We build dispensing machines to order, about 40 a year, each for a single customer who seals cabinet doors, lamp housings or filter frames.
We need a gantry machine that lays a foamed gasket of two-component polyurethane on parts lying on its table.

1. Take parts up to 1450 mm across, 1700 mm along and 150 mm high. The nozzle must also come down to 10 mm above the table.
2. The table top stands 750 to 900 mm above the floor for loading by hand, and carries 1000 N.
3. Move at 500 mm/s along and across, reached within 0.25 s, and at 200 mm/s up and down. Besides its own mass, the head carries 6 kg of hoses, resin and fittings. The bead lies within 0.5 mm of its path.
4. Lay 1 to 3 g/s, at 3:1 to 6:1 polyol to isocyanate by weight. One filling lasts 90 minutes of bead time at 3 g/s.
5. The polyol reaches 1500 mPa s and settles when it stands. The isocyanate hardens with moisture, and the mix sets within minutes, so the mixing space must be cleaned on the machine.
6. While it dispenses, the machine and everything that moves on it stay within 2.3 x 2.9 m of floor. Empty, it weighs no more than 850 kg.
7. It runs indoors from a 230 V single-phase, 16 A supply and dry air at 6 bar.
8. When the stop button is pressed, or power or air fails, the feed stops and the head does not sink.
9. If a tank empties itself by a leak, the liquid stays inside the machine and away from the mains gear.
10. Moving parts must not trap a hand.
11. Our trade is welded steelwork and general machining. No machine of ours takes a whole machine frame, though narrow pieces up to 2.4 m long fit. We have no moulds or foundry.

**Design reasoning**

**What the bead asks of the axes**

1. **Loads.** 500 mm/s in 0.25 s is 2 m/s². I estimate 4 kg for the head, 6 kg for the carriage and 37 kg for the bridge. With the 6 kg payload, 10 kg moves up and down, 16 kg across and 53 kg along.

**Fitting a 1700 mm part on 2.9 m of floor**

2. **The bridge travels and the table stands.** A moving table needs its own length plus its travel, at least 2 x 1700 = 3400 mm, which is too long.

3. **The beam rests on two posts.** Its box section, 64 x 90 outside and 52 x 82 inside, has I = (64 x 90³ - 52 x 82³) / 12 = 1.5 million mm⁴. With 157 N in the middle of 1936 mm it sags 0.23 mm, even if its ends are free to turn. A one-sided arm 1500 mm long, of the same section, would sag 1.7 mm.

4. **The table is a 15 mm sintered stone slab of 150 kg.** It lies on cross rails with 490 mm between them. 1000 N on a strip 490 wide gives 1000 x 490 / 4 / (490 x 15² / 6) = 6.7 MPa, which is low for this stone. Steel of equal thickness weighs 479 kg and breaks the mass limit. Steel 6 mm thick is light enough but sags 1.3 mm.

**Straight rails in a frame that nobody can machine**

5. **The long rails lie under the table.** On top they would catch foam and take up table width. A 30 mm foot plate under each post reaches in through a slot below the table's edge, to two blocks on a 20 mm rail.

6. **Each rail has its own bearer.** This is a 60 mm tube, 2196 long, with a 25 x 10 seat welded on. It is ground off the frame, then shimmed level at five supports. A seat welded straight into the cabinet could not be ground here.

**Driving a wide bridge squarely**

7. **Along: a 400 W servo, 10:1 reducer and 25 mm belt on each side.** With the carriage at one end, that side needs about 37 / 2 x 2 + 16 x 2 = 69 N plus drag. A 26-tooth pulley moves 130 mm a turn. Without a reducer the servo's rated torque gives 1.27 / 0.0207 = 61 N, so every start would draw on its peak. With it, each side has about 550 N, and the motor turns at 2310 rpm of its 3000. With one motor and a cross shaft, squaring the beam would mean slipping a pulley. Two motors square it electrically.

8. **Across: a closed-loop stepper, directly on a 20-tooth pulley.** It needs 16 x 2 = 32 N plus drag and is rated for 95 N at 300 rpm. Two 15 mm rails and the belt lie behind a cover, and the carriage reaches round it. An outer bearing takes most of the belt's pull off the motor.

9. **Up and down: a ball screw of 4 mm lead.** 200 mm/s is 3000 rpm. The 200 W servo gives about 900 N against 98 N of weight. Its brake holds 1.3 N m, where the weight needs 98 x 4 / 2π = 62 N mm. Through a belt on a 20-tooth pulley the weight would need 98 x 15.9 = 1560 N mm, more than this brake holds.

**Two liquids that must meet only at the nozzle**

10. **Pumps of 3 and 0.6 ml a turn.** With densities of about 1.0 and 1.2 g/ml, the brief's range needs 15 to 51 rpm for polyol and 12 to 63 rpm for isocyanate. The bridge's servo and reducer suit this too. At the 35 bar relief setting the larger pump takes 3.5 x 3000 / 2π = 1670 N mm, against 11 N m.

11. **Two tanks inside the cabinet.** A separate unit would take more floor. Ninety minutes at 3 g/s and 6:1 uses 14 litres of polyol; each tank holds π / 4 x 3.16² x 2.5 = 19.6 litres. Both stand under dry air and have a heating mat, and the polyol has an agitator. A closed tank passes upright through its side door.

12. **A driven stirrer.** A static mixer needs many elements at unequal ratios, and is hard to rinse. This stirrer is 14 mm across in a 15 mm chamber. At 3500 rpm its rim moves at 2.6 m/s, with 0.5 mm to the wall. Solvent and air enter the chamber by their own gallery. Every gallery ends in a check valve 1.5 mm from the chamber, so little mix can set behind it.

13. **Needle valves worked by air, with springs that shut them without it.** Shut, they send the feed back to its tank. The spring presses with 78 N. 35 bar lifts the needle with 3.5 x 14.4 = 50 N.

14. **Hoses.** Polyol runs in 8 mm bore, which loses 0.39 bar a metre at 2.6 ml/s and 1500 mPa s, or about 3 bar over some 8 m. Hoses and cables share one bundle, through a chain along the left side and another on the beam.

**Keeping leaks and mains apart**

15. **Tanks and pumps stand in two welded trays.** Each holds about 40 litres, twice a tank. Apart from the inlet and isolator on the rear panel, the mains gear has its own compartment at the front, between two partitions and a backplate, which no hose enters. A leak in a shell can wet the tank's heating mat, so both mats run on 48 V from an isolating supply of their own, which gives 2 x 200 / 48 = 8.3 A of its 10 A. A tank under pressure could also squirt past its tray. A jacket of 1 mm sheet stands on each tank's base and covers the lid's joint. It turns a shell's jet down, past the base's straight edges, into the tray.

16. **Stop circuit.** The button drops the contactor and the valve supply together. The drives lose power, the brake falls in and the needles shut.

**Making 40 a year without moulds**

- Frame: S235 tube, sawn; plates and tabs, laser-cut; all MIG welded and painted.
- Panels and doors: DC01 sheet, cut, folded where needed and powder coated.
- Posts and beam: 6063 extrusions, which come closed and straight. The rail bed is milled in one set-up.
- Motor and idler brackets, carriage and most head blocks: 6061, milled. The stirrer's two bearings share one bore.
- Needles and stirrer shaft: 420 stainless, turned, hardened and ground.
- Tanks and their jackets: 304 sheet and plate, rolled and TIG welded.
- Bought: rails, ball screw, motors, reducers, belts, pumps, chains, controls, slab.

**Assembly and service**

1. Weld and paint the frame, then shim and screw in the bearers.
2. Fit the feet, bring in the tanks and hang the doors.
3. Fit rails, drives and posts. Lower in the pumps and the wired backplate while the top is open.
4. Fit slot covers and chain tray, then bed the slab in elastic adhesive.
5. Mount the beam, its drive and the carriage, then the Z module and the bench-built head.
6. Lay hoses and cables, test the stop circuit, close the panels.

Four screws hold the beam's cover, behind which the belt lies. The head comes off by four screws and finds its place again on two pins.

**Check against the brief**

1. Part size: met. The nozzle covers 1620 mm across and 5 to 185 mm above the table. It leads the bridge by 211 mm, so of 2000 mm travel 1919 lie over the table and 81 in front of it.
2. Table: met, at 830 mm, and at 6.7 MPa against the 35 MPa that ISO 13006 asks of dense ceramic slabs.
3. Speed, acceleration and payload: met by the sums above. The 0.5 mm bead: to be tested.
4. Output and ratio: met by pump speed; metering accuracy to be tested. Filling: met, 14 of 19.6 litres.
5. Cleaning on the machine: provided for; how well it rinses is to be tested. Viscosity: met, as hose and check valve take about 6 bar of the relief valve's 35. Settling and moisture: agitator and dry air provide for them; a long standstill is to be tried.
6. Floor: met, about 2.01 x 2.59 m with the chain and hoses at their furthest. Mass: met: the parts add up to about 746 kg, against a first estimate of 670 kg; weigh the first machine. Neither figure includes the fence of point 10.
7. Supply: not shown yet. Rated power gives 3000 / 230 = 13 A, but without losses and power factor; at the 0.6 of an uncorrected rectifier it would be 22 A. The current while dispensing must be worked out, and the drives limited or corrected if it passes 16 A; inrush is to be tested. Air: met, as even 5 bar lifts a needle's piston with 0.5 x 295 = 147 N against the spring's 109 N.
8. Stop: met for feed and head. The nozzle has no shut-off, so mix already in the chamber may drip. The bridge and carriage have no brakes and coast.
9. Leaks: met for the volume of a tank, for the mains compartment and for the heating mats, which a leak can wet but which carry no mains. The jackets catch a jet from a shell. Of a jet from a lid's joint, some may rise through the 1 mm gap round the lid. A jet from a fitting, or a hose that bursts outside the trays, may not be caught. Either may wet the 230 V motors of pumps, agitator, bridge and Z axis, which are behind a 30 mA trip, or the inlet and isolator on the rear panel, which are ahead of it. So the fittings need hoods, the inlet and isolator a splash cover, and the motors must be ordered sealed against jets. The controller stops the pumps when a feed loses pressure. Still to be tested: that it notices a burst at the head, which leaves about 3 bar of hose loss at the polyol pump, and that a stopped pump holds back its tank's air pressure. If it doesn't, each feed needs a valve that shuts with the pumps.
10. Hands: missed. The slot stays open for 43 mm above its cover, and the foot plates come within 25 mm of the corner posts, and within 10 mm at the corners of their notches. That leaves no room for a hand, and the bridge sweeps an open table. The machine must bring its own fence, with a gate that stays locked until bridge and carriage have coasted to rest, and lets neither an axis nor the stirrer start while it is open. The side doors, through which a hand can reach the belts, need the same lock. The fence has about 145 mm of floor on each side and 850 - 746 = 104 kg to spare, and must leave the stop button in reach and the side doors room to open. These swing 453 mm out from the cabinet, where the floor limit leaves about 250 mm, so the fence needs gates there too, with the same lock.
11. Shop: met. The longest machined piece is 2196 mm. Posts, beam and Z body are special sections, so an outside works must make their extrusion dies.

Two more trade-offs: the belt clamp passes the cover's stiffeners with only 1 mm to spare, so its corners are ramped to turn a touch into a rub. The backplate, 1251 mm wide, is more than twice as wide as a front opening, so once the slab is bonded its units are changed one by one.

**Still open**

The model that follows has neither the fence nor the locks under point 10 yet, and must not be released without them. The same goes for the hoods and splash cover under point 9. The supply current under point 7 is still to be worked out.

design.py (build123d, millimetres) builds the pieces and their assembly, and ends with product, the parts list, where each made piece names the folder of its shop programs. Part 1 of 6:

FILE: design.py
"""Gasket foam dispensing gantry: a welded cabinet with a stone table, a travelling bridge and a two-component mixing head.

x runs along the beam (axis Y of the machine), y along the table away from the screen (axis X), z up.
"""
import math
from functools import cache
from itertools import combinations, product as each_of

from build123d import *


RIGHT, LEFT, BACK, FRONT, UP, DOWN = (1, 0, 0), (-1, 0, 0), (0, 1, 0), (0, -1, 0), (0, 0, 1), (0, 0, -1)


def pm(half, centre=0):
    """Two places, either side of a centre."""
    return (centre - half, centre + half)


def row(count, pitch, centre=0):
    """Evenly spaced places about a centre."""
    return tuple(centre + (k - (count - 1) / 2) * pitch for k in range(count))


def grid(*spans):
    """Every point of a pattern; each coordinate is one number or several."""
    return list(each_of(*(s if isinstance(s, (tuple, list)) else (s,) for s in spans)))


def polar(radius, angles, z):
    """Points on a pitch circle about the z axis."""
    return [(radius * math.cos(math.radians(a)), radius * math.sin(math.radians(a)), z) for a in angles]


# Threads and holes
G18, G14 = 9.73, 13.16  # pipe threads G1/8 and G1/4
PITCH = {3: 0.5, 4: 0.7, 5: 0.8, 6: 1, 8: 1.25, 16: 2, 20: 1.5, 36: 2, G18: 0.907, G14: 1.337}
TAP_DRILL = {3: 2.5, 4: 3.3, 5: 4.2, 6: 5, 8: 6.8, 16: 14, 20: 18.5, 36: 34, G18: 8.8, G14: 11.8}
CLEARANCE = {3: 3.4, 4: 4.5, 5: 5.5, 6: 6.6, 8: 9}
COUNTERBORE = {3: 6, 4: 8, 5: 10, 6: 11}
DRILL_POINT = 118
LEAD_IN = 0.5
DOWEL_SEAT = 7.98  # an undersize reamer's hole, which grips an ISO 2338 m6 pin of 8
PIN_SEAT, PIN_DEEP = 4.98, 13  # the same for the locating pins of 5, reamed through both pieces once they are set square

# Cabinet frame
WIDTH, LENGTH = 1800, 2260
SIDE_X, MIDDLE_Y = WIDTH / 2, LENGTH / 2
TUBE, TUBE_WALL, TUBE_R = 60, 3, 3
VENT_D = 5  # lets the weld gas out of each tube
PAD, PAD_T, PAD_Z = 120, 15, 100
SILL_Z, DOOR_TOP_Z, LINTEL_Z = 175, 585, 755  # the openings: bottom, top of the doors, top of the panels
SLAB_Z, SLAB_T = LINTEL_Z + TUBE, 15
TABLE_Z = SLAB_Z + SLAB_T
INNER_X = SIDE_X - TUBE
POST_X = SIDE_X - TUBE / 2
BAY = 490
SIDE_POST_Y = row(3, BAY + TUBE, MIDDLE_Y)
BAY_Y = row(4, BAY + TUBE, MIDDLE_Y)
END_Y = (TUBE / 2, LENGTH - TUBE / 2)
MULLION_X = 655
FLOOR_Z, FLOOR_T, DECK_T = SILL_Z - TUBE_R, 1.5, 5
DECK_Z = SILL_Z - TUBE + TUBE_R + DECK_T  # with the sills, each deck is a welded tray of 42 l
TAB, TAB_T = 30, 5
FOOT_D, FOOT_STEM_TOP = 90, 150

# End panels and controls
PANEL_T, PANEL_GAP = 2, 2.5
PANEL_Z, OPENING_H = (SILL_Z + LINTEL_Z) / 2, LINTEL_Z - SILL_Z
WIDE_X, WIDE_W = MULLION_X / 2, MULLION_X - TUBE
NARROW_X, NARROW_W = (MULLION_X + POST_X) / 2, POST_X - MULLION_X - TUBE
REAR_X, REAR_W = POST_X / 2, POST_X - TUBE
SCREEN, SCREEN_CUTOUT, SCREEN_Z = (271, 213), (260, 202), 145
BUTTON_X, BUTTON_Z = row(7, 79, -33), -6
START_Z, TOGGLE_Z = -150, 210
RATING, RATING_T, RATING_Z = (120, 90), 1, 219
RATING_HOLES = grid(pm(54), pm(38))
SCREEN_CLIP_X, SCREEN_BODY = pm(90), (SCREEN_CUTOUT[0] - 1, SCREEN_CUTOUT[1] - 1, 34)
INLET_X, ISOLATOR_Z, MAINS_Z, AIR_INLET_Z = 220, 60, -140, -220
VENT_OUTLETS = grid(pm(25, -300), 0, 160)  # the tanks are let down into the shop's extraction

# Doors
DOOR_W, DOOR_H, DOOR_D, DOOR_T = 486, 406, 22, 1.5
DOOR_GAP, DOOR_WASHER_T = (BAY - DOOR_W) / 2, 1.6
DOOR_Z = SILL_Z + DOOR_WASHER_T + DOOR_H / 2
HINGE_IN, HINGE_FROM_EDGE, HINGE_PIN = 11, 22, (8, 70)
DOOR_HANDS = (1, -1, 1, -1)
HINGE_Y = [y - hand * (DOOR_W / 2 - HINGE_FROM_EDGE) for y, hand in zip(BAY_Y, DOOR_HANDS)]
DOOR_SWING = 133
LATCH_Y, LATCH_Z, LATCH_SPINDLE_Z = DOOR_W - HINGE_FROM_EDGE - 37, -18, 28
LATCH_CUTOUT, LATCH_SCREW_Z = (20, 76), pm(45)
CAM_T, CAM_REACH, CAM_PLAY = 3, 32, 0.5

# Slot covers and chain tray
MID_TOP_Z = DOOR_TOP_Z + TUBE
COVER_Z, COVER_LIP, COVER_T, COVER_L = (647, 712), 16, 1.5, LENGTH - 2 * TUBE - 4
COVER_SCREW_Y, COVER_SCREW_Z = row(3, 1057), pm(15, 676)
COVER_PORT_Y, COVER_PORT_Z, COVER_PORT_D, HOSE_WINDOW = 150, 682, 24, (56, 38)
COVER_TAB, COVER_TAB_T = (24, 60), 5
TRAY_X, TRAY_Z, TRAY_W, TRAY_H, TRAY_T, TRAY_L = -936, 630, 70, 14, 2, 1120
TRAY_START = 70
TRAY_Y, TRAY_STUDS = pm(TRAY_L / 2, TRAY_START + TRAY_L), row(3, 470, -65)
TRAY_BRACKET, TRAY_BRACKET_HOLE_Y, TRAY_BRACKET_HOLE_Z = (62, 44, 28), 17, (-14, -34)
RIVET_NUT = (7, 10)
TRAY_BRACKET_Y = [y + stud - TRAY_BRACKET_HOLE_Y for y in TRAY_Y for stud in TRAY_STUDS]

# Each limit switch trips just past the end of its axis' range, and a buffer follows within 5
SWITCH, SWITCH_SPOT, SWITCH_GRIP, TRIP = (10, 28, 13), 10, 6, 2
X_TRAVEL, Y_TRAVEL = 2000, 1620

# X axis: one rail, belt and servo on each side, all under the table
X_RAIL_X, BEARER_Z, BEARER_L, BEARER_PLAY = 770, 616, 2196, 2
SHIM, SHIM_T, BEARER_SCREW_X, BEARER_HOLE_D, BEARER_KEY_D = (60, 40), 1, pm(15), 7.5, 14  # the shims are chosen to level the rail
SHELF_Z = BEARER_Z - SHIM_T
X_IDLER_Y, X_DRIVE_Y = 69, LENGTH - 51
BEARER_SUPPORT_Y = (X_IDLER_Y, *SIDE_POST_Y, X_DRIVE_Y)
SEAT_W, SEAT_T = 25, 10
X_RAIL_Z = BEARER_Z + TUBE + SEAT_T
X_RAIL_L, RAIL_PITCH = 2190, 60
X_RAIL_HOLES = row(37, RAIL_PITCH)
X_RAIL_SCREWS = tuple(way * k * RAIL_PITCH for way in (-1, 1) for k in (1, 3, 5, 7, 8, 10, 12, 14, 16, 17))  # clear of the cross rails
X_BLOCK_Y, X_BLOCK_H, X_BLOCK_HOLES = pm(39.5), 30, grid(pm(16), pm(18))  # HGH20CA
STUB_L = INNER_X - X_RAIL_X + TUBE / 2
X_BELT_X, X_BELT_W, X_TEETH, X_PULLEY_D = 715, 25, 26, 40.2
BELT_PITCH, BELT_BACK, GROOVE_W, GROOVE_DEEP = 5, 1.5, 3.4, 2.2
SHELF_X, SHELF_L, SHELF_T = (-27, INNER_X - X_BELT_X), 94, 6
SHELF_HOLES = grid(pm(9), pm(24))
SHAFT_H = 39
X_PULLEY_Z = SHELF_Z + SHAFT_H
X_BELT_TOP = X_PULLEY_Z + X_PULLEY_D / 2 + BELT_BACK
ANGLE_H, ANGLE_W, ANGLE_T, ANGLE_L = 80, 50, 10, 70
PULLEY_OFFSET = -SHELF_X[0]
FORK_W, FORK_L, FORK_H, FORK_GAP, FORK_BASE, TENSION_Z = 46, 70, 52, 32.2, 12, 6
AXLE_D, AXLE_SCREW_X, IDLER_HALF, IDLER_WASHER = 8, -19.5, 15, (8, 12, 1)  # the washers bear on the inner rings only
IDLER_SPACER = (8.1, 12, 2 * (IDLER_HALF - 7))
LUG_T, CAP_T, CAP_H, CAP_IN = 6, 10, 130, 15
CAP_Y = BEARER_L / 2 + BEARER_PLAY
X_TARGET = X_BLOCK_Y[1] + 28.5  # where the block's steel begins
X_SWITCH_X, X_SWITCH_Y = 18.5, pm(X_TRAVEL / 2 + TRIP + X_TARGET - SWITCH_SPOT)
X_GROOVES, X_GROOVE_L = grid(0, row(12, BELT_PITCH), 0), X_BELT_W + GROOVE_W  # six teeth of each end of the belt
X_CLAMP, X_CLAMP_HOLES, X_CLAMP_SINK, CLAMP_PLATE_T = (44, 64), grid(pm(17), pm(20)), 7, 6
REDUCER_L, REDUCER_PILOT, REDUCER_HOLES = 80, 40, grid(pm(18.4), pm(18.4))  # size 60 planetary reducer
COLLAR_SCREW = (10, 4.5, -70)
SERVO, SERVO_L, SERVO_PILOT, SERVO_HOLES, MOTOR_FLANGE_T = 60, 90, 50, grid(pm(24.75), pm(24.75)), 8  # 60 mm servo flange
RATIO = 10

# Bridge
BRIDGE_Y = 1890
FOOT_Z, FOOT_T, FOOT_L, FOOT_IN_X = X_RAIL_Z + X_BLOCK_H, 30, 130, 690
FOOT_NOTCH, FOOT_NOTCH_R, FOOT_NOTCHES = (TUBE + 8, 40), 12, grid(POST_X - X_RAIL_X, pm(FOOT_L / 2), FOOT_T)  # leaves a finger's room to the corner posts
LEG_X, LEG_W, LEG_D, LEG_WALL = 983, 30, 120, 5
LEG_PORTS = (-52, -17, 17, 52)
LEG_PINS = ((9, -17), (-9, 17))
LEG_Z = FOOT_Z + FOOT_T
BEAM_Z, BEAM_H = 1196, 90
LEG_H = BEAM_Z - BEAM_H / 2 - LEG_Z
BEAM_END_X = LEG_X - LEG_W / 2
GUSSET_H, GUSSET_BASE, GUSSET_TOP, GUSSET_RIB = 102, 51, 19, 14
GUSSET_BACK, GUSSET_FLOOR, GUSSET_SCREW_Z = 10, 40, 70
GUSSET_POCKET, GUSSET_POCKET_R, GUSSET_POCKET_DEEP = (LEG_D - 2 * GUSSET_RIB, 54), 7, GUSSET_BASE - GUSSET_BACK
GUSSET_MOUTH = (-GUSSET_BASE, 0, GUSSET_FLOOR + GUSSET_POCKET[1] / 2)
GUSSET_FOOT_HOLES = grid(-24, pm(30))
X_BRACKET_HOLES = grid(pm(12, -TRAY_X), pm(50))
RAIL_FACE_Y, BEAM_BACK_Y, BEAM_LIP = 1886, BRIDGE_Y + LEG_D / 2, 26
BEAM_D, BEAM_FACE, BEAM_WALL, BEAM_BOSS = BEAM_BACK_Y - RAIL_FACE_Y, 8, 4, 14
RAIL_BED_Z, RAIL_BED_DEEP = (-32, 31.5), 1  # milled; the upper rail lies against its flank, and the lower is set by the saddle
BEAM_PORTS, BEAM_PINS = grid((10, 38), pm(38)), grid(BEAM_FACE / 2, pm(12))
END_BLOCK_Y, END_BLOCK_SCREWS, END_BLOCK_SINK = 1818, (-52, -17, 52), 52
BEAM_COVER_T, BEAM_COVER_D, BEAM_COVER_END, BEAM_COVER_SEAM = 2, 22, 988, pm(0.5, -910.5)
BEAM_COVER_SCREW_X, BEAM_COVER_SCREW_Z, BEAM_COVER_MID_X = 977, pm(19), pm(345)
STIFFENER = (30, 76, 2)  # thin, so that the belt clamp passes; its screws take 0.8 N m and threadlocker
TRUNKING, TRUNKING_Z = (30, 30), (930, 1236)

# Y axis: rails, belt and idler lie behind the beam's cover
CARRIAGE_X = -Y_TRAVEL / 2
Y_RAIL_L, Y_RAIL_Z, Y_RAIL_HOLES = 1780, pm(24), row(30, RAIL_PITCH)
Y_RAIL_SCREWS = Y_RAIL_HOLES[:15:2] + Y_RAIL_HOLES[15::2]
Y_BLOCK_X, Y_BLOCK_H, Y_BLOCK_HOLES = pm(32), 28, grid(pm(13), pm(13))  # HGH15CA
SADDLE_W, SADDLE_H, SADDLE_T = 120, 119, 12
SADDLE_Y = RAIL_FACE_Y - Y_BLOCK_H - SADDLE_T
WING_T, WING_SCREW_X = 12, pm(48)
WING_Z = pm((SADDLE_H - WING_T) / 2)
CARRIAGE_Y, CARRIAGE_T = 1801, 10
WING_D = SADDLE_Y - CARRIAGE_Y - CARRIAGE_T
FLAG, FLAG_T, FLAG_HOLES = (160, 88), 2, grid(pm(25), 15)
Y_BELT_Y, Y_BELT_W, Y_TEETH, Y_PULLEY_D = 1830.5, 15, 20, 30.7
Y_BELT_TOP = Y_PULLEY_D / 2 + BELT_BACK
Y_MOTOR_X, Y_IDLER_X = -946, 925
Y_CLAMP, Y_CLAMP_H, Y_CLAMP_BOLTS, Y_CLAMP_HOLES = (66, 25), 14, pm(6), grid(pm(20), -4)
Y_CHANNEL_W, Y_CHANNEL_DEEP = Y_BELT_W + 0.5, BELT_BACK - 0.1  # the belt's back is squeezed by 0.1
Y_GROOVES, Y_GROOVE_L = grid(row(12, BELT_PITCH), Y_BELT_Y - SADDLE_Y - GROOVE_W / 2, 0), Y_BELT_W + 2 * GROOVE_W  # six teeth of each end of the belt
Y_CLAMP_BOLT_Z = Y_BELT_TOP + Y_CLAMP_H / 2
Y_CLAMP_RAMP = (10, 2.5)
MOTOR_PLATE_X, MOTOR_PLATE_T, MOTOR_PLATE_Z = (-BEAM_COVER_END, -912), 8, pm(38)
Y_MOTOR_Y = END_BLOCK_Y - BEAM_COVER_T - MOTOR_PLATE_T
STEPPER_L, STEPPER_PILOT, STEPPER_HOLES = 70, 36, grid(pm(25), pm(25))  # NEMA 24
HOLDER, HOLDER_BOSS, HOLDER_FLANGE, Y_TENSION_Y = (56, 44, 62), 28, 10, 1856
HOLDER_SLOT, HOLDER_SLOTS = (14, 5.6), grid(0, 0, Y_RAIL_Z)
Y_AXLE_JOURNAL, Y_AXLE_COLLAR, Y_AXLE_SEAT = (7.98, 20), (10, 2), (8.01, 23)  # a sliding fit in two 688 bearings and a press fit in the holder
Y_AXLE_RELIEF, Y_AXLE_CHAMFER = (7.6, 1), 0.5
PULLEY_SUPPORT, PULLEY_SUPPORT_SINK, PULLEY_SEAT, STEPPER_SHAFT = (40, 44, 62), 34, (21.99, 7), 42  # 608 bearing
STEPPER_END_D, STEPPER_END_L = 7.98, 9  # the motor is ordered with its shaft's end ground to 8 f6, a sliding fit in the 608
Y_STOP_X, Y_STOP, Y_STOP_SINK, Y_STOP_HOLES, Y_STOP_COVER_HOLES = -910, (30, RAIL_FACE_Y - END_BLOCK_Y, 24), 34, grid(-7, pm(6)), grid(8, pm(6))
Y_BUFFER_Y = SADDLE_Y + SADDLE_T / 2 - RAIL_FACE_Y
Y_SWITCH_X, Y_SWITCH_Y = [x - SWITCH_SPOT for x in pm(Y_TRAVEL / 2 + TRIP + FLAG[0] / 2)], 10

# Cable chains
CHAIN_W, CHAIN_H, CHAIN_PITCH, CHAIN_SIDE, CHAIN_BAR = 60, 24, 38, 5, 3
CHAIN_SCREWS = (10, 26)
Y_CHAIN_Y, Y_CHAIN_Z = 1896, BEAM_Z + BEAM_H / 2 + CHAIN_H / 2
Y_CHAIN_START, Y_CHAIN_BEND, Y_CHAIN_R = -880, 45, 93
Y_CHAIN_END = (CARRIAGE_X + 45, 1388)
Y_CHAIN_SAG = ((-310, 1422), (-540, 1400))
# 61 links: with the bridge on its rear buffer 52 of the upper run are still straight, and the lower run ends with the tray
X_CHAIN_Z, X_CHAIN_START, X_CHAIN_BEND, X_CHAIN_R, X_CHAIN_END = TRAY_Z + TRAY_T + CHAIN_H / 2, 270, 2190, 70, 2015
X_CHAIN_LYING = 50 * CHAIN_PITCH
BRACKET_T = 2

# Z module; y is measured from its back, negative toward the front
Z_W, Z_BACK, Z_SIDE, Z_SIDE_D, Z_SPAN = 63, 6, 2.4, 21, (1092, 1444)
Z_SCREW_Y, Z_FRONT_Y, Z_BLOCK_W = -44, -73, 58
Z_RAIL_Z, Z_RAIL_L, Z_RAIL_SCREWS = 1245, 280, row(7, 40)  # MGN15
Z_BLOCK_H, Z_BLOCK_Z, Z_BLOCK_HOLES = 16, pm(22, 1324), grid(pm(12.5), pm(10))  # two MGN15C
Z_BODY_HOLES = grid(pm(22), (1160, 1215))
Z_SWITCH_X, Z_SWITCH_Z, Z_CABLE_PORT, Z_CABLE_PORT_D = 22.5, (1119, 1364), (22.5, 1290), 9
Z_RANGE, Z_LEAD = (-170, 10), 4  # the nozzle stands 5 to 185 above the table
SLIDER_Z, SLIDER_W, SLIDER_H, Z_SADDLE_T = 1269, 120, 78, 8
Z_SADDLE_Y = -(Z_BACK + Z_BLOCK_H + Z_SADDLE_T)
Z_TONGUE_W, Z_TONGUE_Z, Z_SADDLE_R = 56, (1280, 1362), 6.5
Z_STEP_Z, Z_STEP_DEEP, Z_BLOCK_SINK = 1350, 2, 5  # a step in the tongue clears the ball nut's flange
SLIDER_FRONT_Y, SLIDER_WEB, SLIDER_GAP, SLIDER_HOLES = -86, 9, 68, grid(pm(48), pm(26))
NUT_BLOCK, NUT_Z, NUT_BLOCK_HOLES = (48, 33, 46), 1354, grid(pm(18.5), (1320, 1340))
NUT_D, NUT_FLANGE, NUT_HOLES = 22, (42, 30), polar(16, (30, 150, 210, 330), 0)  # SFU1204
Z_FOOT_H, Z_FOOT_SEAT, Z_FOOT_HOLES = 12, 15.99, grid(pm(20), 1098)
Z_HEAD_Z, Z_HEAD_HOLES = (1386, 1458), grid(pm(20), (1394, 1432))
SUPPORT_Z, SUPPORT_PILOT, SUPPORT_HOLES = 1396, 28, polar(17.5, (45, 135, 225, 315), 0)  # FK8
Z_WINDOW, Z_WINDOW_R, Z_WINDOW_DEEP, Z_POCKET_D = (32, 32), 6, 16, 44
Z_WINDOW_MOUTH = (0, Z_FRONT_Y - Z_SCREW_Y, 1431 - Z_HEAD_Z[0])
Z_COVER_T, Z_COVER_D, Z_COVER_Z, Z_COVER_HOLES = 1.2, 43, (1092, 1408), grid(pm(18), (1098, 1400))

# Mixing head; x and y are measured from the stirrer's axis
HEAD_PLATE, HEAD_PLATE_Z, HEAD_PLATE_HOLES = (66, 8), (1099, 1303), grid(pm(20), (1255, 1287))
HEAD_PINS, HEAD_PIN_PLAY = ((-8, 1242), (8, 1275)), 0.04  # the head comes off for cleaning and finds its place again
HOUSING, HOUSING_Z, HOUSING_HOLES = 56, (1099, 1160), grid(pm(12), (1112, 1146))
HEAD_Y = CARRIAGE_Y + SLIDER_FRONT_Y - HEAD_PLATE[1] - HOUSING / 2
HEAD_BEARING_Z, SPIGOT_D, DRAIN_Z = (1122, 1150), 24, 1105
HOUSING_SPIGOT, LANTERN_SPIGOT = (SPIGOT_D - 0.04, 2), (21.96, 3)
LANTERN_WINDOW, LANTERN_WINDOW_R, LANTERN_WINDOW_DEEP = (20, 26), 5, 18
LANTERN_Z, MIXER_PILOT, MIXER_HOLES = (1160, 1200), 38.1, grid(pm(23.57), pm(23.57))  # NEMA 23
MANIFOLD_W, MANIFOLD_FRONT, MANIFOLD_Z, MANIFOLD_HOLES = 60, -70, (1071, 1099), MIXER_HOLES
PASSAGE_D, PASSAGE_Z, CHAMBER_D, SEAL_Z, CHAMBER_SEAT_Z = 3, 1087, 15, 1092, 1083
FLUSH_Y, FLUSH_Z = -38, 1080  # the flush passes under both galleries
ORIFICE_D, CHECK_SEAT, PLUG_L = 2.5, 9, 10  # each check valve seats 1.5 from the chamber's wall
FEED_CHECK, FLUSH_CHECK = (8, 10), (6, 6, 12)  # thread, its length, and the length over all
SLINGER, SLINGER_Z, TOMMY_D = (7.8, 15, 1.5), 1109, 3  # a pin through the drain hole locks the shaft while the stirrer is undone
CUP_D, CUP_Z, CUP_FLOOR_Z, NOZZLE_Z, NOZZLE_D = 24, 1040, 1055, 1005, 11
STIRRER_D, STIRRER_TOP, STIRRER_GROOVES, STIRRER_GROOVE_W, FLUTES, FLUTE = 14, 1089, row(4, 6, 1069), 2, 4, (3, 2)
SHAFT_TOP, STIRRER_TAP, STIRRER_THREAD, LOCKNUT_THREAD = 1179, 9, (-8, -1.5), (73.5, 67)
VALVE_X, VALVE_Y, VALVE, VALVE_HOLES = pm(15), -55, 28, grid(pm(10), pm(10))
VALVE_FOOT_HOLES = ((8, -10), (-8, 10))
VALVE_BODY_H, CYLINDER_H, VALVE_CAP_H, FEED_PORT_Z, AIR_PORT_Z = 39, 50, 12, 19, (18, 55)
SEAT_D, SEAT_Z, CYLINDER_FLOOR, PISTON_Z, PISTON_H, PISTON_D, NEEDLE_D, NEEDLE_LIFT = 2.5, 8, 14, 61, 10, 20, 5, 3
RETURN_PORT_Z, NEEDLE_WAIST, NEEDLE_LAND, NEEDLE_STEM_Z = 29, 3.5, (18.6, 20.4), 30
STEM_GLAND, GLAND_WASHER = (NEEDLE_D + 3.4, 2.6), (10.2, 1.1)
CUP_FLATS, CUP_FLAT_H, CUP_FLAT_Z = 22, 12, 1060
STIRRER_FLATS, STIRRER_FLAT_TOP = 12, 1063
STIRRER_RELIEF, NEEDLE_RELIEF = (5.3, 2), (2.2, (PISTON_Z, PISTON_Z + 1.2))  # they clear the threads' run-outs
PISTON_TAP, NEEDLE_THREAD = 6, (PISTON_Z + 5, PISTON_Z + 1)
CAP_SPIGOT, CAP_SPIGOT_D = 3, PISTON_D - 0.06
SEAL_TAPER = math.tan(math.radians(30))  # every edge that an O-ring slides over
CAP_GLAND = (CAP_SPIGOT * SEAL_TAPER, CAP_SPIGOT)
CAP_PORT_DEEP, CAP_AIR_Y = 6.5, -5.2
SPRING_SEAT, SPRING_SPIGOT_D, PISTON_RING_Z = 7, 12, 3.5  # on the piston
SPRING_L = VALVE_BODY_H + CYLINDER_H - CAP_SPIGOT - PISTON_Z - SPRING_SEAT

# Ring fixture on the table
FIXTURE_AT, FIXTURE_PLATE, FIXTURE_T, FIXTURE_LEG_H = (-682, 1945), (245, 330), 8, 52
FIXTURE_LEGS, FIXTURE_LEG_HOLES = grid(pm(100), pm(140)), grid(pm(10), pm(10))
RING_D, RING_BORE, RING_H = 240, 206, 42
RING_HOLES = polar((RING_D + RING_BORE) / 4, (45, 135, 225, 315), 0)
APRON, APRON_T, APRON_SCREW_X, APRON_SCREW_Z, APRON_HOLE_Z = (100, 58), 10, row(3, 36), 10, 36

# Metering decks, measured from the middle of a bay
# Each tank holds 20 l. Closed, it passes the right-hand door upright; in place, its lid lifts clear with paddle and dip tube.
TANK_X, TANK_D, TANK_H, TANK_WALL, TANK_BASE, TANK_BASE_T = 490, 320, 250, 2, 350, 10
TANK_BASE_HOLES = grid(pm(155), pm(155))
LID_D, FLANGE_T, GASKET_T, LID_T, LID_BOLTS = 380, 12, 2, 12, polar(178, row(8, 45), 0)
FLANGE_Z = TANK_BASE_T + TANK_H
GASKET_GAP = 0.85 * GASKET_T
LID_Z = FLANGE_Z + FLANGE_T + GASKET_GAP
FILL_PORT, AIR_PORT, SPILL_PORT, DIP_PORT, RETURN_PORT, LEVEL_PORT, BLEED_PORT = polar(120, (0, 45, 135, 180, 225, 270, 315), LID_T)
HEATER_Z, HEATER_H, HEATER_T, HEATER_ARC, THERMOSTAT = 30, 120, 2, 170, (25, 50, 60)
JACKET_D, JACKET_T, JACKET_H, JACKET_WINDOW = LID_D + 4, 1, 270, (44, 54)  # high enough to cover the lid's joint
AGITATOR_FLANGE, AGITATOR_HOLES, AGITATOR_PILOT, AGITATOR_SHAFT, PADDLE = 80, grid(pm(33), pm(33)), 30, (20, 195), (170, 50, 3)
PUMP_DRIVE_X, PUMP_SPAN, PUMP_L, PUMP_PORT_X, PUMP_SHELF_W = -380, 102, 60, -28, 140
POT_X, POT_HOLES = -750, grid(0, pm(100))  # in the other tray, two like screws plug these holes

# The mains gear has a compartment of its own, between the screwed front panels, two partitions and the backplate
PARTITION_X, PARTITION_T, PARTITION_LIP = MULLION_X - TUBE / 2 + TUBE_R, 2, 12
PARTITION_H = SLAB_Z - TUBE_R - FLOOR_Z
ENTRY_Z, ENTRY_WINDOW, ENTRY_HOLE_D, ENTRY_HOLES = 454, (120, 50), 9.5, [(y, z) for z in row(3, 14) for y in row(8, 14)]

# Backplate and what it carries: x, z, width, height, depth
BACKPLATE, BACKPLATE_T, BACKPLATE_Y = (2 * (PARTITION_X - PANEL_GAP), OPENING_H - 2 * PANEL_GAP), 2.5, 553
BACKPLATE_HOLES = grid(row(3, 585), pm(OPENING_H / 2 - TAB / 2, PANEL_Z))
DIN_X, DIN_Z, DIN_L, DIN_SCREWS = -310, 660, 500, row(3, 220)
BREAKER, CONTACTOR, SAFETY_RELAY = (-520, DIN_Z, 36, 82, 70), (-460, DIN_Z, 45, 80, 90), (-405, DIN_Z, 23, 100, 115)
SUPPLY_24, TERMINALS = (-330, DIN_Z, 63, 125, 115), (-170, DIN_Z, 180, 50, 45)
CONTROLLER = (110, DIN_Z, 220, 130, 45)
SERVO_DRIVES = [(x, 370, 45, 170, 150) for x in row(5, 70, -380)]
STEPPER_DRIVE, MIXER_DRIVE, SUPPLY_48 = (-130, 370, 35, 130, 85), (-60, 370, 35, 130, 85), (60, 370, 50, 190, 115)
HEATER_SUPPLY = (290, 370, 50, 190, 115)
CASED = [CONTROLLER, *SERVO_DRIVES, STEPPER_DRIVE, MIXER_DRIVE, SUPPLY_48, HEATER_SUPPLY]
EAR, EAR_T = 12, 2
BOARD_AT, BOARD, BOARD_T, BOARD_HOLES, STANDOFF_L, STANDOFF_D = (400, DIN_Z), (116, 70), 1.6, grid(pm(53), pm(30)), 12, 4.2
BOARD_R, SUPPLY_PLUG, INPUT_PLUG, OUTPUT_PLUGS = 2, (-40, 26), (10, 26), grid(row(5, 16, 9), -26)
VALVE_BANK_AT, AIR_SET_AT, AIR_EARS = (-430, 530), (120, 530), pm(60)
EARTH_AT, EARTH_STUD_D, INLET_EARTH_X, LUG_SHEET, LUG_BARREL = (-575, 530), 5, 150, 0.8, (5.6, 8, 18)
FLOOR_EARTH_AT, BEAM_EARTH_AT = (-520, -100), (-940, BEAM_PORTS[-1][0])


# ---------------------------------------------------------------- features

def on(points, out):
    """Places on a face whose outward normal is out."""
    return [Plane(origin=p, z_dir=out).location for p in points]


def within(frames, places):
    return [f * p for f in frames for p in places]


def at_z(pattern, z, x=0, y=0):
    return [(p[0] + x, p[1] + y, z) for p in pattern]


def at_y(pattern, y, x=0, z=0):
    return [(p[0] + x, y, p[1] + z) for p in pattern]


def at_x(pattern, x, y=0, z=0):
    return [(x, p[0] + y, p[1] + z) for p in pattern]


def block(x, y, z, mode=Mode.ADD):
    """A block between limits."""
    with Locations((x[0], y[0], z[0])):
        Box(x[1] - x[0], y[1] - y[0], z[1] - z[0], align=Align.MIN, mode=mode)


def disc(d, z0, z1, mode=Mode.ADD):
    """A round feature on the z axis."""
    with Locations((0, 0, (z0 + z1) / 2)):
        Cylinder(d / 2, z1 - z0, mode=mode)


def hexagon(flats, z0, z1, mode=Mode.ADD):
    with BuildSketch(Plane.XY.offset(z0)) as outline:
        RegularPolygon(flats / 2, 6, major_radius=False)
    extrude(outline.sketch, amount=z1 - z0, mode=mode)


@cache
def revolved(*profile):
    """A profile of (radius, z) points, turned about z."""
    with BuildPart() as part:
        with BuildSketch(Plane.XZ):
            Polygon(*profile, align=None)
        revolve(axis=Axis.Z)
    return part.part


def cone_height(d):
    return d / 2 / math.tan(math.radians(DRILL_POINT / 2))


def seat_cone(d):
    """How far a drill's point runs on before it meets a check valve's orifice."""
    return cone_height(d - ORIFICE_D)


def cut(profile, points, out):
    tool = revolved(*profile)
    with Locations(*on(points, out)):
        add(tool, mode=Mode.SUBTRACT)


def boss(d, height, points, out):
    peg = revolved((0, 0), (d / 2, 0), (d / 2, height), (0, height))
    with Locations(*on(points, out)):
        add(peg)


def drill(d, depth, points, out, blind=False):
    """Holes; a blind one ends in the drill's point."""
    cut([(0, 0), (d / 2, 0), (d / 2, -depth), (0, -depth - blind * cone_height(d))], points, out)


def bore(d, depth, points, out, blind=False):
    """Seats with a lead-in."""
    cut([(0, 0), (d / 2 + LEAD_IN, 0), (d / 2, -LEAD_IN), (d / 2, -depth), (0, -depth - blind * cone_height(d))], points, out)


def tap(size, depth, points, out):
    """Blind threads, drilled three pitches deeper."""
    core, floor = TAP_DRILL[size], depth + 3 * PITCH[size]
    cut([(0, 0), (size / 2, 0), (size / 2, -depth), (core / 2, -depth), (core / 2, -floor), (0, -floor - cone_height(core))], points, out)


def sink(size, head, depth, points, out):
    """Counterbored holes for cap screws."""
    wide, clear = COUNTERBORE[size] / 2, CLEARANCE[size] / 2
    cut([(0, 0), (wide, 0), (wide, -head), (clear, -head), (clear, -depth), (0, -depth)], points, out)


def window(size, radius, depth, points, out, across=RIGHT):
    """Openings with round corners."""
    for point in points:
        with BuildSketch(Plane(origin=point, x_dir=across, z_dir=out)) as outline:
            RectangleRounded(*size, radius)
        extrude(outline.sketch, amount=-depth, mode=Mode.SUBTRACT)


def slots(length, width, depth, points, out, along):
    for point in points:
        with BuildSketch(Plane(origin=point, x_dir=along, z_dir=out)) as outline:
            SlotOverall(length, width)
        extrude(outline.sketch, amount=-depth, mode=Mode.SUBTRACT)


def flange(middle, outward, toward, width, height, t):
    """A square bend with an inner radius of t, and its leg; middle lies on the sheet's outer face, where the bend starts."""
    plane = Plane(origin=middle, x_dir=outward, z_dir=Vector(outward).cross(Vector(toward)))
    with BuildSketch(plane) as section:
        with BuildLine():
            RadiusArc((0, 0), (2 * t, 2 * t), -2 * t)
            Polyline((2 * t, 2 * t), (2 * t, height), (t, height), (t, 2 * t))
            RadiusArc((t, 2 * t), (0, t), t)
            Line((0, t), (0, 0))
        make_face()
    extrude(section.sketch, amount=width / 2, both=True)


def tube(plane, length):
    with BuildSketch(plane) as section:
        RectangleRounded(TUBE, TUBE, TUBE_R)
        Rectangle(TUBE - 2 * TUBE_WALL, TUBE - 2 * TUBE_WALL, mode=Mode.SUBTRACT)
    extrude(section.sketch, amount=length / 2, both=True)


def vent(out):
    drill(VENT_D, TUBE_WALL, [Vector(out) * TUBE / 2], out)


# ---------------------------------------------------------------- welded frame

@cache
def make_corner_post():
    with BuildPart() as part:
        tube(Plane.XY, SLAB_Z - PAD_Z - PAD_T)
    return part.part


@cache
def make_end_post():
    with BuildPart() as part:
        tube(Plane.XY, OPENING_H)
        vent(BACK)
    return part.part


@cache
def make_side_post():
    with BuildPart() as part:
        tube(Plane.XY, DOOR_TOP_Z - SILL_Z)
        vent(LEFT)
    return part.part


@cache
def make_cross_rail():
    with BuildPart() as part:
        tube(Plane.YZ, 2 * INNER_X)
        vent(DOWN)
    return part.part


@cache
def make_top_rail():
    with BuildPart() as part:
        tube(Plane.XZ, LENGTH - 2 * TUBE)
        vent(LEFT)
    return part.part


def hinge_holes(side):
    drill(DOWEL_SEAT, TUBE, grid(side * (TUBE / 2 - HINGE_IN), [y - MIDDLE_Y for y in HINGE_Y], TUBE / 2), UP)


@cache
def make_door_rail():
    with BuildPart() as part:
        tube(Plane.XZ, LENGTH - 2 * TUBE)
        hinge_holes(1)
        drill(VENT_D, TUBE_WALL, [(-TUBE / 2, BAY_Y[3] - MIDDLE_Y, 0)], LEFT)
    return part.part


@cache
def make_tray_rail():
    """The left middle rail, with rivet nuts for the tray's brackets."""
    with BuildPart() as part:
        tube(Plane.XZ, LENGTH - 2 * TUBE)
        hinge_holes(-1)
        along = [y + TRAY_BRACKET_HOLE_Y - MIDDLE_Y for y in TRAY_BRACKET_Y]
        drill(RIVET_NUT[0], TUBE_WALL, grid(-TUBE / 2, along, [TRAY_Z + z - DOOR_TOP_Z - TUBE / 2 for z in TRAY_BRACKET_HOLE_Z]), LEFT)
    return part.part


@cache
def make_rail_bearer():
    """With its seat it is a weldment of its own, whose top is open to the grinder from end to end."""
    with BuildPart() as part:
        tube(Plane.XZ, BEARER_L)
        drill(6, TUBE_WALL, grid(BEARER_SCREW_X, [y - MIDDLE_Y for y in BEARER_SUPPORT_Y], -TUBE / 2), DOWN)
        drill(3, TUBE_WALL, grid(pm(X_SWITCH_X), X_SWITCH_Y, TUBE / 2), UP)
    return part.part


@cache
def make_bearer_stub():
    """The bearer's screws go up through its lower wall and seat under its upper one."""
    holes = [X_RAIL_X - INNER_X + STUB_L / 2 + x for x in BEARER_SCREW_X]
    with BuildPart() as part:
        tube(Plane.YZ, STUB_L)
        drill(BEARER_HOLE_D, TUBE_WALL, grid(holes, 0, TUBE / 2), UP)
        drill(BEARER_KEY_D, TUBE_WALL, grid(holes, 0, -TUBE / 2), DOWN)
    return part.part


@cache
def make_bearer_shim():
    with BuildPart() as part:
        with BuildSketch():
            RectangleRounded(*SHIM, 2)
        extrude(amount=SHIM_T)
        drill(BEARER_HOLE_D, SHIM_T, grid(BEARER_SCREW_X, 0, 0), DOWN)
    return part.part


@cache
def make_rail_seat():
    with BuildPart() as part:
        block(pm(SEAT_W / 2), pm(BEARER_L / 2), (0, SEAT_T))
        drill(5, SEAT_T, grid(0, X_RAIL_SCREWS, SEAT_T), UP)
    return part.part


@cache
def make_corner_pad():
    """Its origin is the thread of the levelling foot, under the post."""
    with BuildPart() as part:
        with BuildSketch():
            with Locations((TUBE / 2 - PAD / 2, PAD / 2 - TUBE / 2)):
                RectangleRounded(PAD, PAD, TUBE_R)
        extrude(amount=PAD_T)
        drill(16, PAD_T, [(0, 0, PAD_T)], UP)
    return part.part


@cache
def make_panel_tab():
    with BuildPart() as part:
        block(pm(TAB / 2), pm(TAB / 2), (-TAB_T, 0))
        drill(5, TAB_T, [(0, 0, 0)], UP)
    return part.part


@cache
def make_cover_tab():
    with BuildPart() as part:
        block((-COVER_TAB_T, 0), pm(COVER_TAB[0] / 2), (0, COVER_TAB[1]))
        drill(4, COVER_TAB_T, grid(0, 0, [z - MID_TOP_Z for z in COVER_SCREW_Z]), RIGHT)
    return part.part


@cache
def make_end_shelf():
    with BuildPart() as part:
        block(SHELF_X, pm(SHELF_L / 2), (-SHELF_T, 0))
        slots(14, 6, SHELF_T, at_z(SHELF_HOLES, 0), UP, BACK)
        drill(BEARER_HOLE_D, SHELF_T, grid([X_RAIL_X - X_BELT_X + x for x in BEARER_SCREW_X], 0, 0), UP)
    return part.part


@cache
def make_bearer_cap():
    """Stands on a shelf and is welded to the corner post; it carries a buffer, clear of the bearer's end."""
    with BuildPart() as part:
        block((-CAP_IN, INNER_X - X_RAIL_X), pm(CAP_T / 2), (0, CAP_H))
        drill(6, CAP_T, [(0, CAP_T / 2, FOOT_Z + FOOT_T / 2 - SHELF_Z)], BACK)
    return part.part


@cache
def make_tension_lug():
    with BuildPart() as part:
        block(pm(15), (-LUG_T, 0), (-SHELF_T, 16))
        drill(CLEARANCE[5], LUG_T, [(0, 0, TENSION_Z)], BACK)
    return part.part


@cache
def make_floor_sheet():
    with BuildPart() as part:
        block(pm(INNER_X), pm(BAY / 2), (-FLOOR_T, 0))
        drill(EARTH_STUD_D, FLOOR_T, at_z([FLOOR_EARTH_AT], 0), UP)
    return part.part


@cache
def make_deck():
    with BuildPart() as part:
        block(pm(INNER_X), pm(BAY / 2), (-DECK_T, 0))
        drill(5, DECK_T, at_z(TANK_BASE_HOLES, 0, TANK_X) + at_z(POT_HOLES, 0, POT_X), UP)
    return part.part


@cache
def make_pump_shelf():
    """Bridges a tray, so that the pump's motor stands above any spill."""
    with BuildPart() as part:
        block(pm(PUMP_SHELF_W / 2), pm(BAY / 2), (-DECK_T, 0))
        for x in pm(PUMP_SPAN / 2 - PULLEY_OFFSET):
            drill(5, DECK_T, at_z(SHELF_HOLES, 0, x), UP)
    return part.part


@cache
def make_partition():
    with BuildPart() as part:
        flat = BAY / 2 - 2 * PARTITION_T
        block((0, PARTITION_T), pm(flat), (0, PARTITION_H))
        for way in (1, -1):
            flange((0, way * flat, PARTITION_H / 2), (0, way, 0), RIGHT, PARTITION_H, PARTITION_LIP, PARTITION_T)
        window(ENTRY_WINDOW, 6, PARTITION_T, [(PARTITION_T, 0, ENTRY_Z - FLOOR_Z)], RIGHT, BACK)
    return part.part


# ---------------------------------------------------------------- panels, doors and covers

def panel_holes(opening):
    return grid(pm(opening / 2 - TAB / 2), pm(OPENING_H / 2 - TAB / 2))


def panel(opening):
    """A flush panel that faces -y, with a screw in each corner."""
    with BuildSketch(Plane.XZ) as outline:
        RectangleRounded(opening - 2 * PANEL_GAP, OPENING_H - 2 * PANEL_GAP, 2)
    extrude(outline.sketch, amount=-PANEL_T)
    drill(6.5, PANEL_T, at_y(panel_holes(opening), 0), FRONT)


@cache
def make_control_panel():
    with BuildPart() as part:
        panel(WIDE_W)
        window(SCREEN_CUTOUT, 2, PANEL_T, [(0, 0, SCREEN_Z)], FRONT)
        drill(16.4, PANEL_T, grid(BUTTON_X[:-1], 0, BUTTON_Z), FRONT)
        drill(22.5, PANEL_T, [(BUTTON_X[-1], 0, BUTTON_Z), (0, 0, START_Z)], FRONT)
    return part.part


@cache
def make_blank_panel():
    with BuildPart() as part:
        panel(WIDE_W)
    return part.part


@cache
def make_switch_panel():
    with BuildPart() as part:
        panel(NARROW_W)
        drill(6.5, PANEL_T, [(0, 0, TOGGLE_Z)], FRONT)
    return part.part


@cache
def make_rating_panel():
    with BuildPart() as part:
        panel(NARROW_W)
        drill(3, PANEL_T, at_y(RATING_HOLES, 0, z=RATING_Z), FRONT)
    return part.part


@cache
def make_rear_panel():
    with BuildPart() as part:
        panel(REAR_W)
    return part.part


@cache
def make_inlet_panel():
    with BuildPart() as part:
        panel(REAR_W)
        drill(22.5, PANEL_T, [(INLET_X, 0, ISOLATOR_Z)], FRONT)
        drill(20.5, PANEL_T, [(INLET_X, 0, MAINS_Z)], FRONT)
        drill(16.4, PANEL_T, [(INLET_X, 0, AIR_INLET_Z), *VENT_OUTLETS], FRONT)
        drill(EARTH_STUD_D, PANEL_T, [(INLET_EARTH_X, 0, MAINS_Z)], FRONT)
    return part.part


@cache
def make_rating_plate():
    with BuildPart() as part:
        with BuildSketch(Plane.XZ):
            RectangleRounded(*RATING, 3)
        extrude(amount=RATING_T)
        drill(CLEARANCE[3], RATING_T, at_y(RATING_HOLES, 0), BACK)
    return part.part


def door(hand):
    """A folded pan that faces +x, about its hinge line; the latch lies toward hand x y."""
    bend, middle = 2 * DOOR_T, hand * (DOOR_W / 2 - HINGE_FROM_EDGE)
    wide, high = DOOR_W - 2 * bend, DOOR_H - 2 * bend
    block((HINGE_IN - DOOR_T, HINGE_IN), pm(wide / 2, middle), pm(high / 2))
    for way in (1, -1):
        flange((HINGE_IN, middle + way * wide / 2, 0), (0, way, 0), LEFT, high, DOOR_D, DOOR_T)
        flange((HINGE_IN, middle, way * high / 2), (0, 0, way), LEFT, wide, DOOR_D, DOOR_T)
    drill(HINGE_PIN[0] + 0.5, DOOR_H, [(0, 0, DOOR_H / 2)], UP)
    window(LATCH_CUTOUT, 2, DOOR_T, [(HINGE_IN, hand * LATCH_Y, LATCH_Z)], RIGHT, BACK)
    drill(CLEARANCE[3], DOOR_T, grid(HINGE_IN, hand * LATCH_Y, [LATCH_Z + z for z in LATCH_SCREW_Z]), RIGHT)


@cache
def make_left_hung_door():
    with BuildPart() as part:
        door(1)
    return part.part


@cache
def make_right_hung_door():
    with BuildPart() as part:
        door(-1)
    return part.part


@cache
def make_latch_cam():
    with BuildPart() as part:
        with BuildSketch(Plane.YZ):
            with Locations(((CAM_REACH - 8) / 2, 0)):
                SlotOverall(CAM_REACH + 8, 16)
            Rectangle(6.3, 6.3, mode=Mode.SUBTRACT)
        extrude(amount=-CAM_T)
    return part.part


def slot_cover():
    """The strip that shuts the lower part of the slot; it faces +x."""
    top = COVER_Z[1] - 2 * COVER_T
    block((-COVER_T, 0), pm(COVER_L / 2), (COVER_Z[0] - MID_TOP_Z, top - MID_TOP_Z))
    flange((0, 0, top - MID_TOP_Z), UP, LEFT, COVER_L, COVER_LIP, COVER_T)
    drill(5.5, COVER_T, grid(0, COVER_SCREW_Y, [z - MID_TOP_Z for z in COVER_SCREW_Z]), RIGHT)


@cache
def make_right_slot_cover():
    with BuildPart() as part:
        slot_cover()
        drill(COVER_PORT_D, COVER_T, [(0, COVER_PORT_Y - MIDDLE_Y, COVER_PORT_Z - MID_TOP_Z)], RIGHT)
    return part.part


@cache
def make_left_slot_cover():
    with BuildPart() as part:
        slot_cover()
        window(HOSE_WINDOW, 12, COVER_T, [(0, MIDDLE_Y - COVER_PORT_Y, COVER_PORT_Z - MID_TOP_Z)], RIGHT, BACK)
    return part.part


@cache
def make_chain_tray():
    """Half of the tray's length."""
    with BuildPart() as part:
        flat = TRAY_W / 2 - 2 * TRAY_T
        block(pm(flat), pm(TRAY_L / 2), (0, TRAY_T))
        for way in (1, -1):
            flange((way * flat, 0, 0), (way, 0, 0), UP, TRAY_L, TRAY_H, TRAY_T)
        drill(4, TRAY_T, grid(0, TRAY_STUDS, TRAY_T), UP)
        drill(CLEARANCE[4], TRAY_T, grid(0, [X_CHAIN_START + y - TRAY_Y[0] for y in CHAIN_SCREWS], TRAY_T), UP)
    return part.part


@cache
def make_tray_bracket():
    """A folded gusset; its origin is the corner between the frame's side and the tray's underside."""
    (reach, drop, leg), bend = TRAY_BRACKET, 2 * BRACKET_T
    clear = bend + 1
    with BuildPart() as part:
        with BuildSketch(Plane.XZ):
            Polygon((-bend, -bend), (-reach, -bend), (-reach, -14), (-14, -drop), (-bend, -drop), align=None)
        extrude(amount=-BRACKET_T)
        flange((-(reach + clear) / 2, 0, -bend), UP, BACK, reach - clear, leg, BRACKET_T)
        flange((-bend, 0, -(drop + clear) / 2), RIGHT, BACK, drop - clear, leg, BRACKET_T)
        drill(6.5, BRACKET_T, grid(0, TRAY_BRACKET_HOLE_Y, TRAY_BRACKET_HOLE_Z), RIGHT)
        drill(6, BRACKET_T, [(TRAY_X + SIDE_X, TRAY_BRACKET_HOLE_Y, 0)], UP)
    return part.part

# ---------------------------------------------------------------- X axis and bridge

def angle_bracket(foot_holes):
    """An angle that holds a reducer or a pump by its pilot; the shaft points along +x."""
    block((0, ANGLE_T), pm(ANGLE_L / 2), (-SHAFT_H, ANGLE_H - SHAFT_H))
    block((0, ANGLE_W), pm(ANGLE_L / 2), (-SHAFT_H, ANGLE_T - SHAFT_H))
    bore(REDUCER_PILOT, ANGLE_T, [(0, 0, 0)], LEFT)
    sink(5, 5.5, ANGLE_T, at_x(REDUCER_HOLES, ANGLE_T), RIGHT)
    drill(foot_holes, ANGLE_T, at_z(SHELF_HOLES, -SHAFT_H, PULLEY_OFFSET), DOWN)


@cache
def make_drive_bracket():
    with BuildPart() as part:
        angle_bracket(5)
    return part.part


@cache
def make_pump_bracket():
    with BuildPart() as part:
        angle_bracket(CLEARANCE[5])
    return part.part


@cache
def make_idler_fork():
    with BuildPart() as part:
        block(pm(FORK_W / 2), pm(FORK_L / 2), (0, FORK_H))
        block(pm(FORK_GAP / 2), pm(FORK_L / 2), (FORK_BASE, FORK_H), Mode.SUBTRACT)
        drill(5, FORK_BASE, at_z(SHELF_HOLES, 0), DOWN)
        bore(AXLE_D, FORK_W, [(-FORK_W / 2, 0, SHAFT_H)], LEFT)
        drill(4, FORK_H - SHAFT_H, [(AXLE_SCREW_X, 0, FORK_H)], UP)
        tap(5, 16, [(0, -FORK_L / 2, TENSION_Z)], FRONT)
    return part.part


@cache
def make_foot_plate():
    """Its origin lies over the rail."""
    with BuildPart() as part:
        block((FOOT_IN_X - X_RAIL_X, LEG_X + LEG_W / 2 - X_RAIL_X), pm(FOOT_L / 2), (0, FOOT_T))
        window(FOOT_NOTCH, FOOT_NOTCH_R, FOOT_T, FOOT_NOTCHES, UP)
        fillet([e for e in part.edges().filter_by(Axis.Z) if abs(e.center().Y) > FOOT_L / 2 - 1], 2)
        for y in X_BLOCK_Y:
            sink(5, 10, FOOT_T, at_z(X_BLOCK_HOLES, FOOT_T, y=y), UP)
        sink(5, X_CLAMP_SINK, FOOT_T, at_z(X_CLAMP_HOLES, FOOT_T, X_BELT_X - X_RAIL_X), UP)
        sink(6, 7, FOOT_T, grid(LEG_X - X_RAIL_X, LEG_PORTS, 0) + at_z(GUSSET_FOOT_HOLES, 0, BEAM_END_X - X_RAIL_X), DOWN)
        tap(4, 9, at_z(X_BRACKET_HOLES, 0, -X_RAIL_X), DOWN)
        bore(PIN_SEAT, FOOT_T, at_z(LEG_PINS, 0, LEG_X - X_RAIL_X), DOWN)
    return part.part


@cache
def make_x_clamp_block():
    with BuildPart() as part:
        block(pm(X_CLAMP[0] / 2), pm(X_CLAMP[1] / 2), (0, FOOT_Z - X_BELT_TOP))
        fillet(part.edges().filter_by(Axis.Z), 2)
        drill(CLEARANCE[5], FOOT_Z - X_BELT_TOP, at_z(X_CLAMP_HOLES, 0), DOWN)
    return part.part


@cache
def make_x_clamp_plate():
    """Its grooves take the teeth of a 5M belt."""
    with BuildPart() as part:
        block(pm(X_CLAMP[0] / 2), pm(X_CLAMP[1] / 2), (-CLAMP_PLATE_T, 0))
        slots(X_GROOVE_L, GROOVE_W, GROOVE_DEEP, X_GROOVES, UP, RIGHT)
        drill(5, CLAMP_PLATE_T, at_z(X_CLAMP_HOLES, 0), UP)
    return part.part


def post_section():
    """A three-cell extrusion with three fine grooves on each wide face."""
    with BuildSketch() as section:
        RectangleRounded(LEG_W, LEG_D, 2)
        cells = row(3, 34)
        with Locations(*grid(0, cells)):
            RectangleRounded(LEG_W - 2 * LEG_WALL, 24, 4, mode=Mode.SUBTRACT)
        with Locations(*grid(pm(LEG_W / 2), cells)):
            Rectangle(2, 4, mode=Mode.SUBTRACT)
    return section.sketch


@cache
def make_bridge_post():
    with BuildPart() as part:
        extrude(post_section(), amount=LEG_H)
        tap(6, 16, grid(0, LEG_PORTS, 0), DOWN)
        tap(6, 16, grid(0, LEG_PORTS, LEG_H), UP)
        drill(PIN_SEAT, PIN_DEEP, at_z(LEG_PINS, 0), DOWN, blind=True)
        tap(6, 14, grid(-LEG_W / 2, LEG_PORTS[1:3], GUSSET_SCREW_Z), LEFT)
    return part.part


@cache
def make_gusset():
    """Its origin is the corner between post and foot plate."""
    with BuildPart() as part:
        with BuildSketch(Plane.XZ):
            Polygon((0, 0), (0, GUSSET_H), (-GUSSET_TOP, GUSSET_H), (-GUSSET_BASE, 0), align=None)
        extrude(amount=LEG_D / 2, both=True)
        window(GUSSET_POCKET, GUSSET_POCKET_R, GUSSET_POCKET_DEEP, [GUSSET_MOUTH], LEFT, BACK)
        drill(CLEARANCE[6], GUSSET_BACK, grid(0, LEG_PORTS[1:3], GUSSET_SCREW_Z), RIGHT)
        tap(6, 16, at_z(GUSSET_FOOT_HOLES, 0), DOWN)
    return part.part


def beam_section():
    """A closed box behind the rails' bed (y = 0), with two lips that shield the blocks."""
    with BuildSketch(Plane.YZ) as section:
        with Locations(((BEAM_D - BEAM_LIP) / 2, 0)):
            RectangleRounded(BEAM_D + BEAM_LIP, BEAM_H, 2)
        with Locations((-BEAM_LIP / 2 - RAIL_BED_DEEP, 0)):
            Rectangle(BEAM_LIP, BEAM_H - 6, mode=Mode.SUBTRACT)
        with Locations(((BEAM_FACE + BEAM_D - BEAM_WALL) / 2, 0)):
            RectangleRounded(BEAM_D - BEAM_FACE - BEAM_WALL, BEAM_H - 2 * BEAM_WALL, 3, mode=Mode.SUBTRACT)
        with Locations(*BEAM_PORTS):
            Circle(BEAM_BOSS / 2 - 0.5)
    return section.sketch


@cache
def make_beam():
    with BuildPart() as part:
        extrude(beam_section(), amount=BEAM_END_X, both=True)
        block(pm(BEAM_END_X), (-RAIL_BED_DEEP, 0), RAIL_BED_Z, Mode.SUBTRACT)
        for way in (1, -1):
            tap(6, 16, at_x(BEAM_PORTS, way * BEAM_END_X), (way, 0, 0))
            drill(PIN_SEAT, PIN_DEEP, at_x(BEAM_PINS, way * BEAM_END_X), (way, 0, 0), blind=True)
        drill(4, BEAM_FACE, grid(Y_RAIL_SCREWS, 0, Y_RAIL_Z), FRONT)
        drill(4, BEAM_FACE, at_y(Y_STOP_HOLES, 0, Y_STOP_X), FRONT)
        drill(5, BEAM_FACE, grid((Y_MOTOR_X, Y_IDLER_X), 0, Y_RAIL_Z), FRONT)
        tap(5, 8, at_z([BEAM_EARTH_AT], -BEAM_H / 2), DOWN)
        tap(4, 8.5, grid([Y_CHAIN_START + x for x in CHAIN_SCREWS], Y_CHAIN_Y - RAIL_FACE_Y, BEAM_H / 2), UP)
        tap(3, 7, grid(Y_SWITCH_X, Y_SWITCH_Y, -BEAM_H / 2), DOWN)
    return part.part
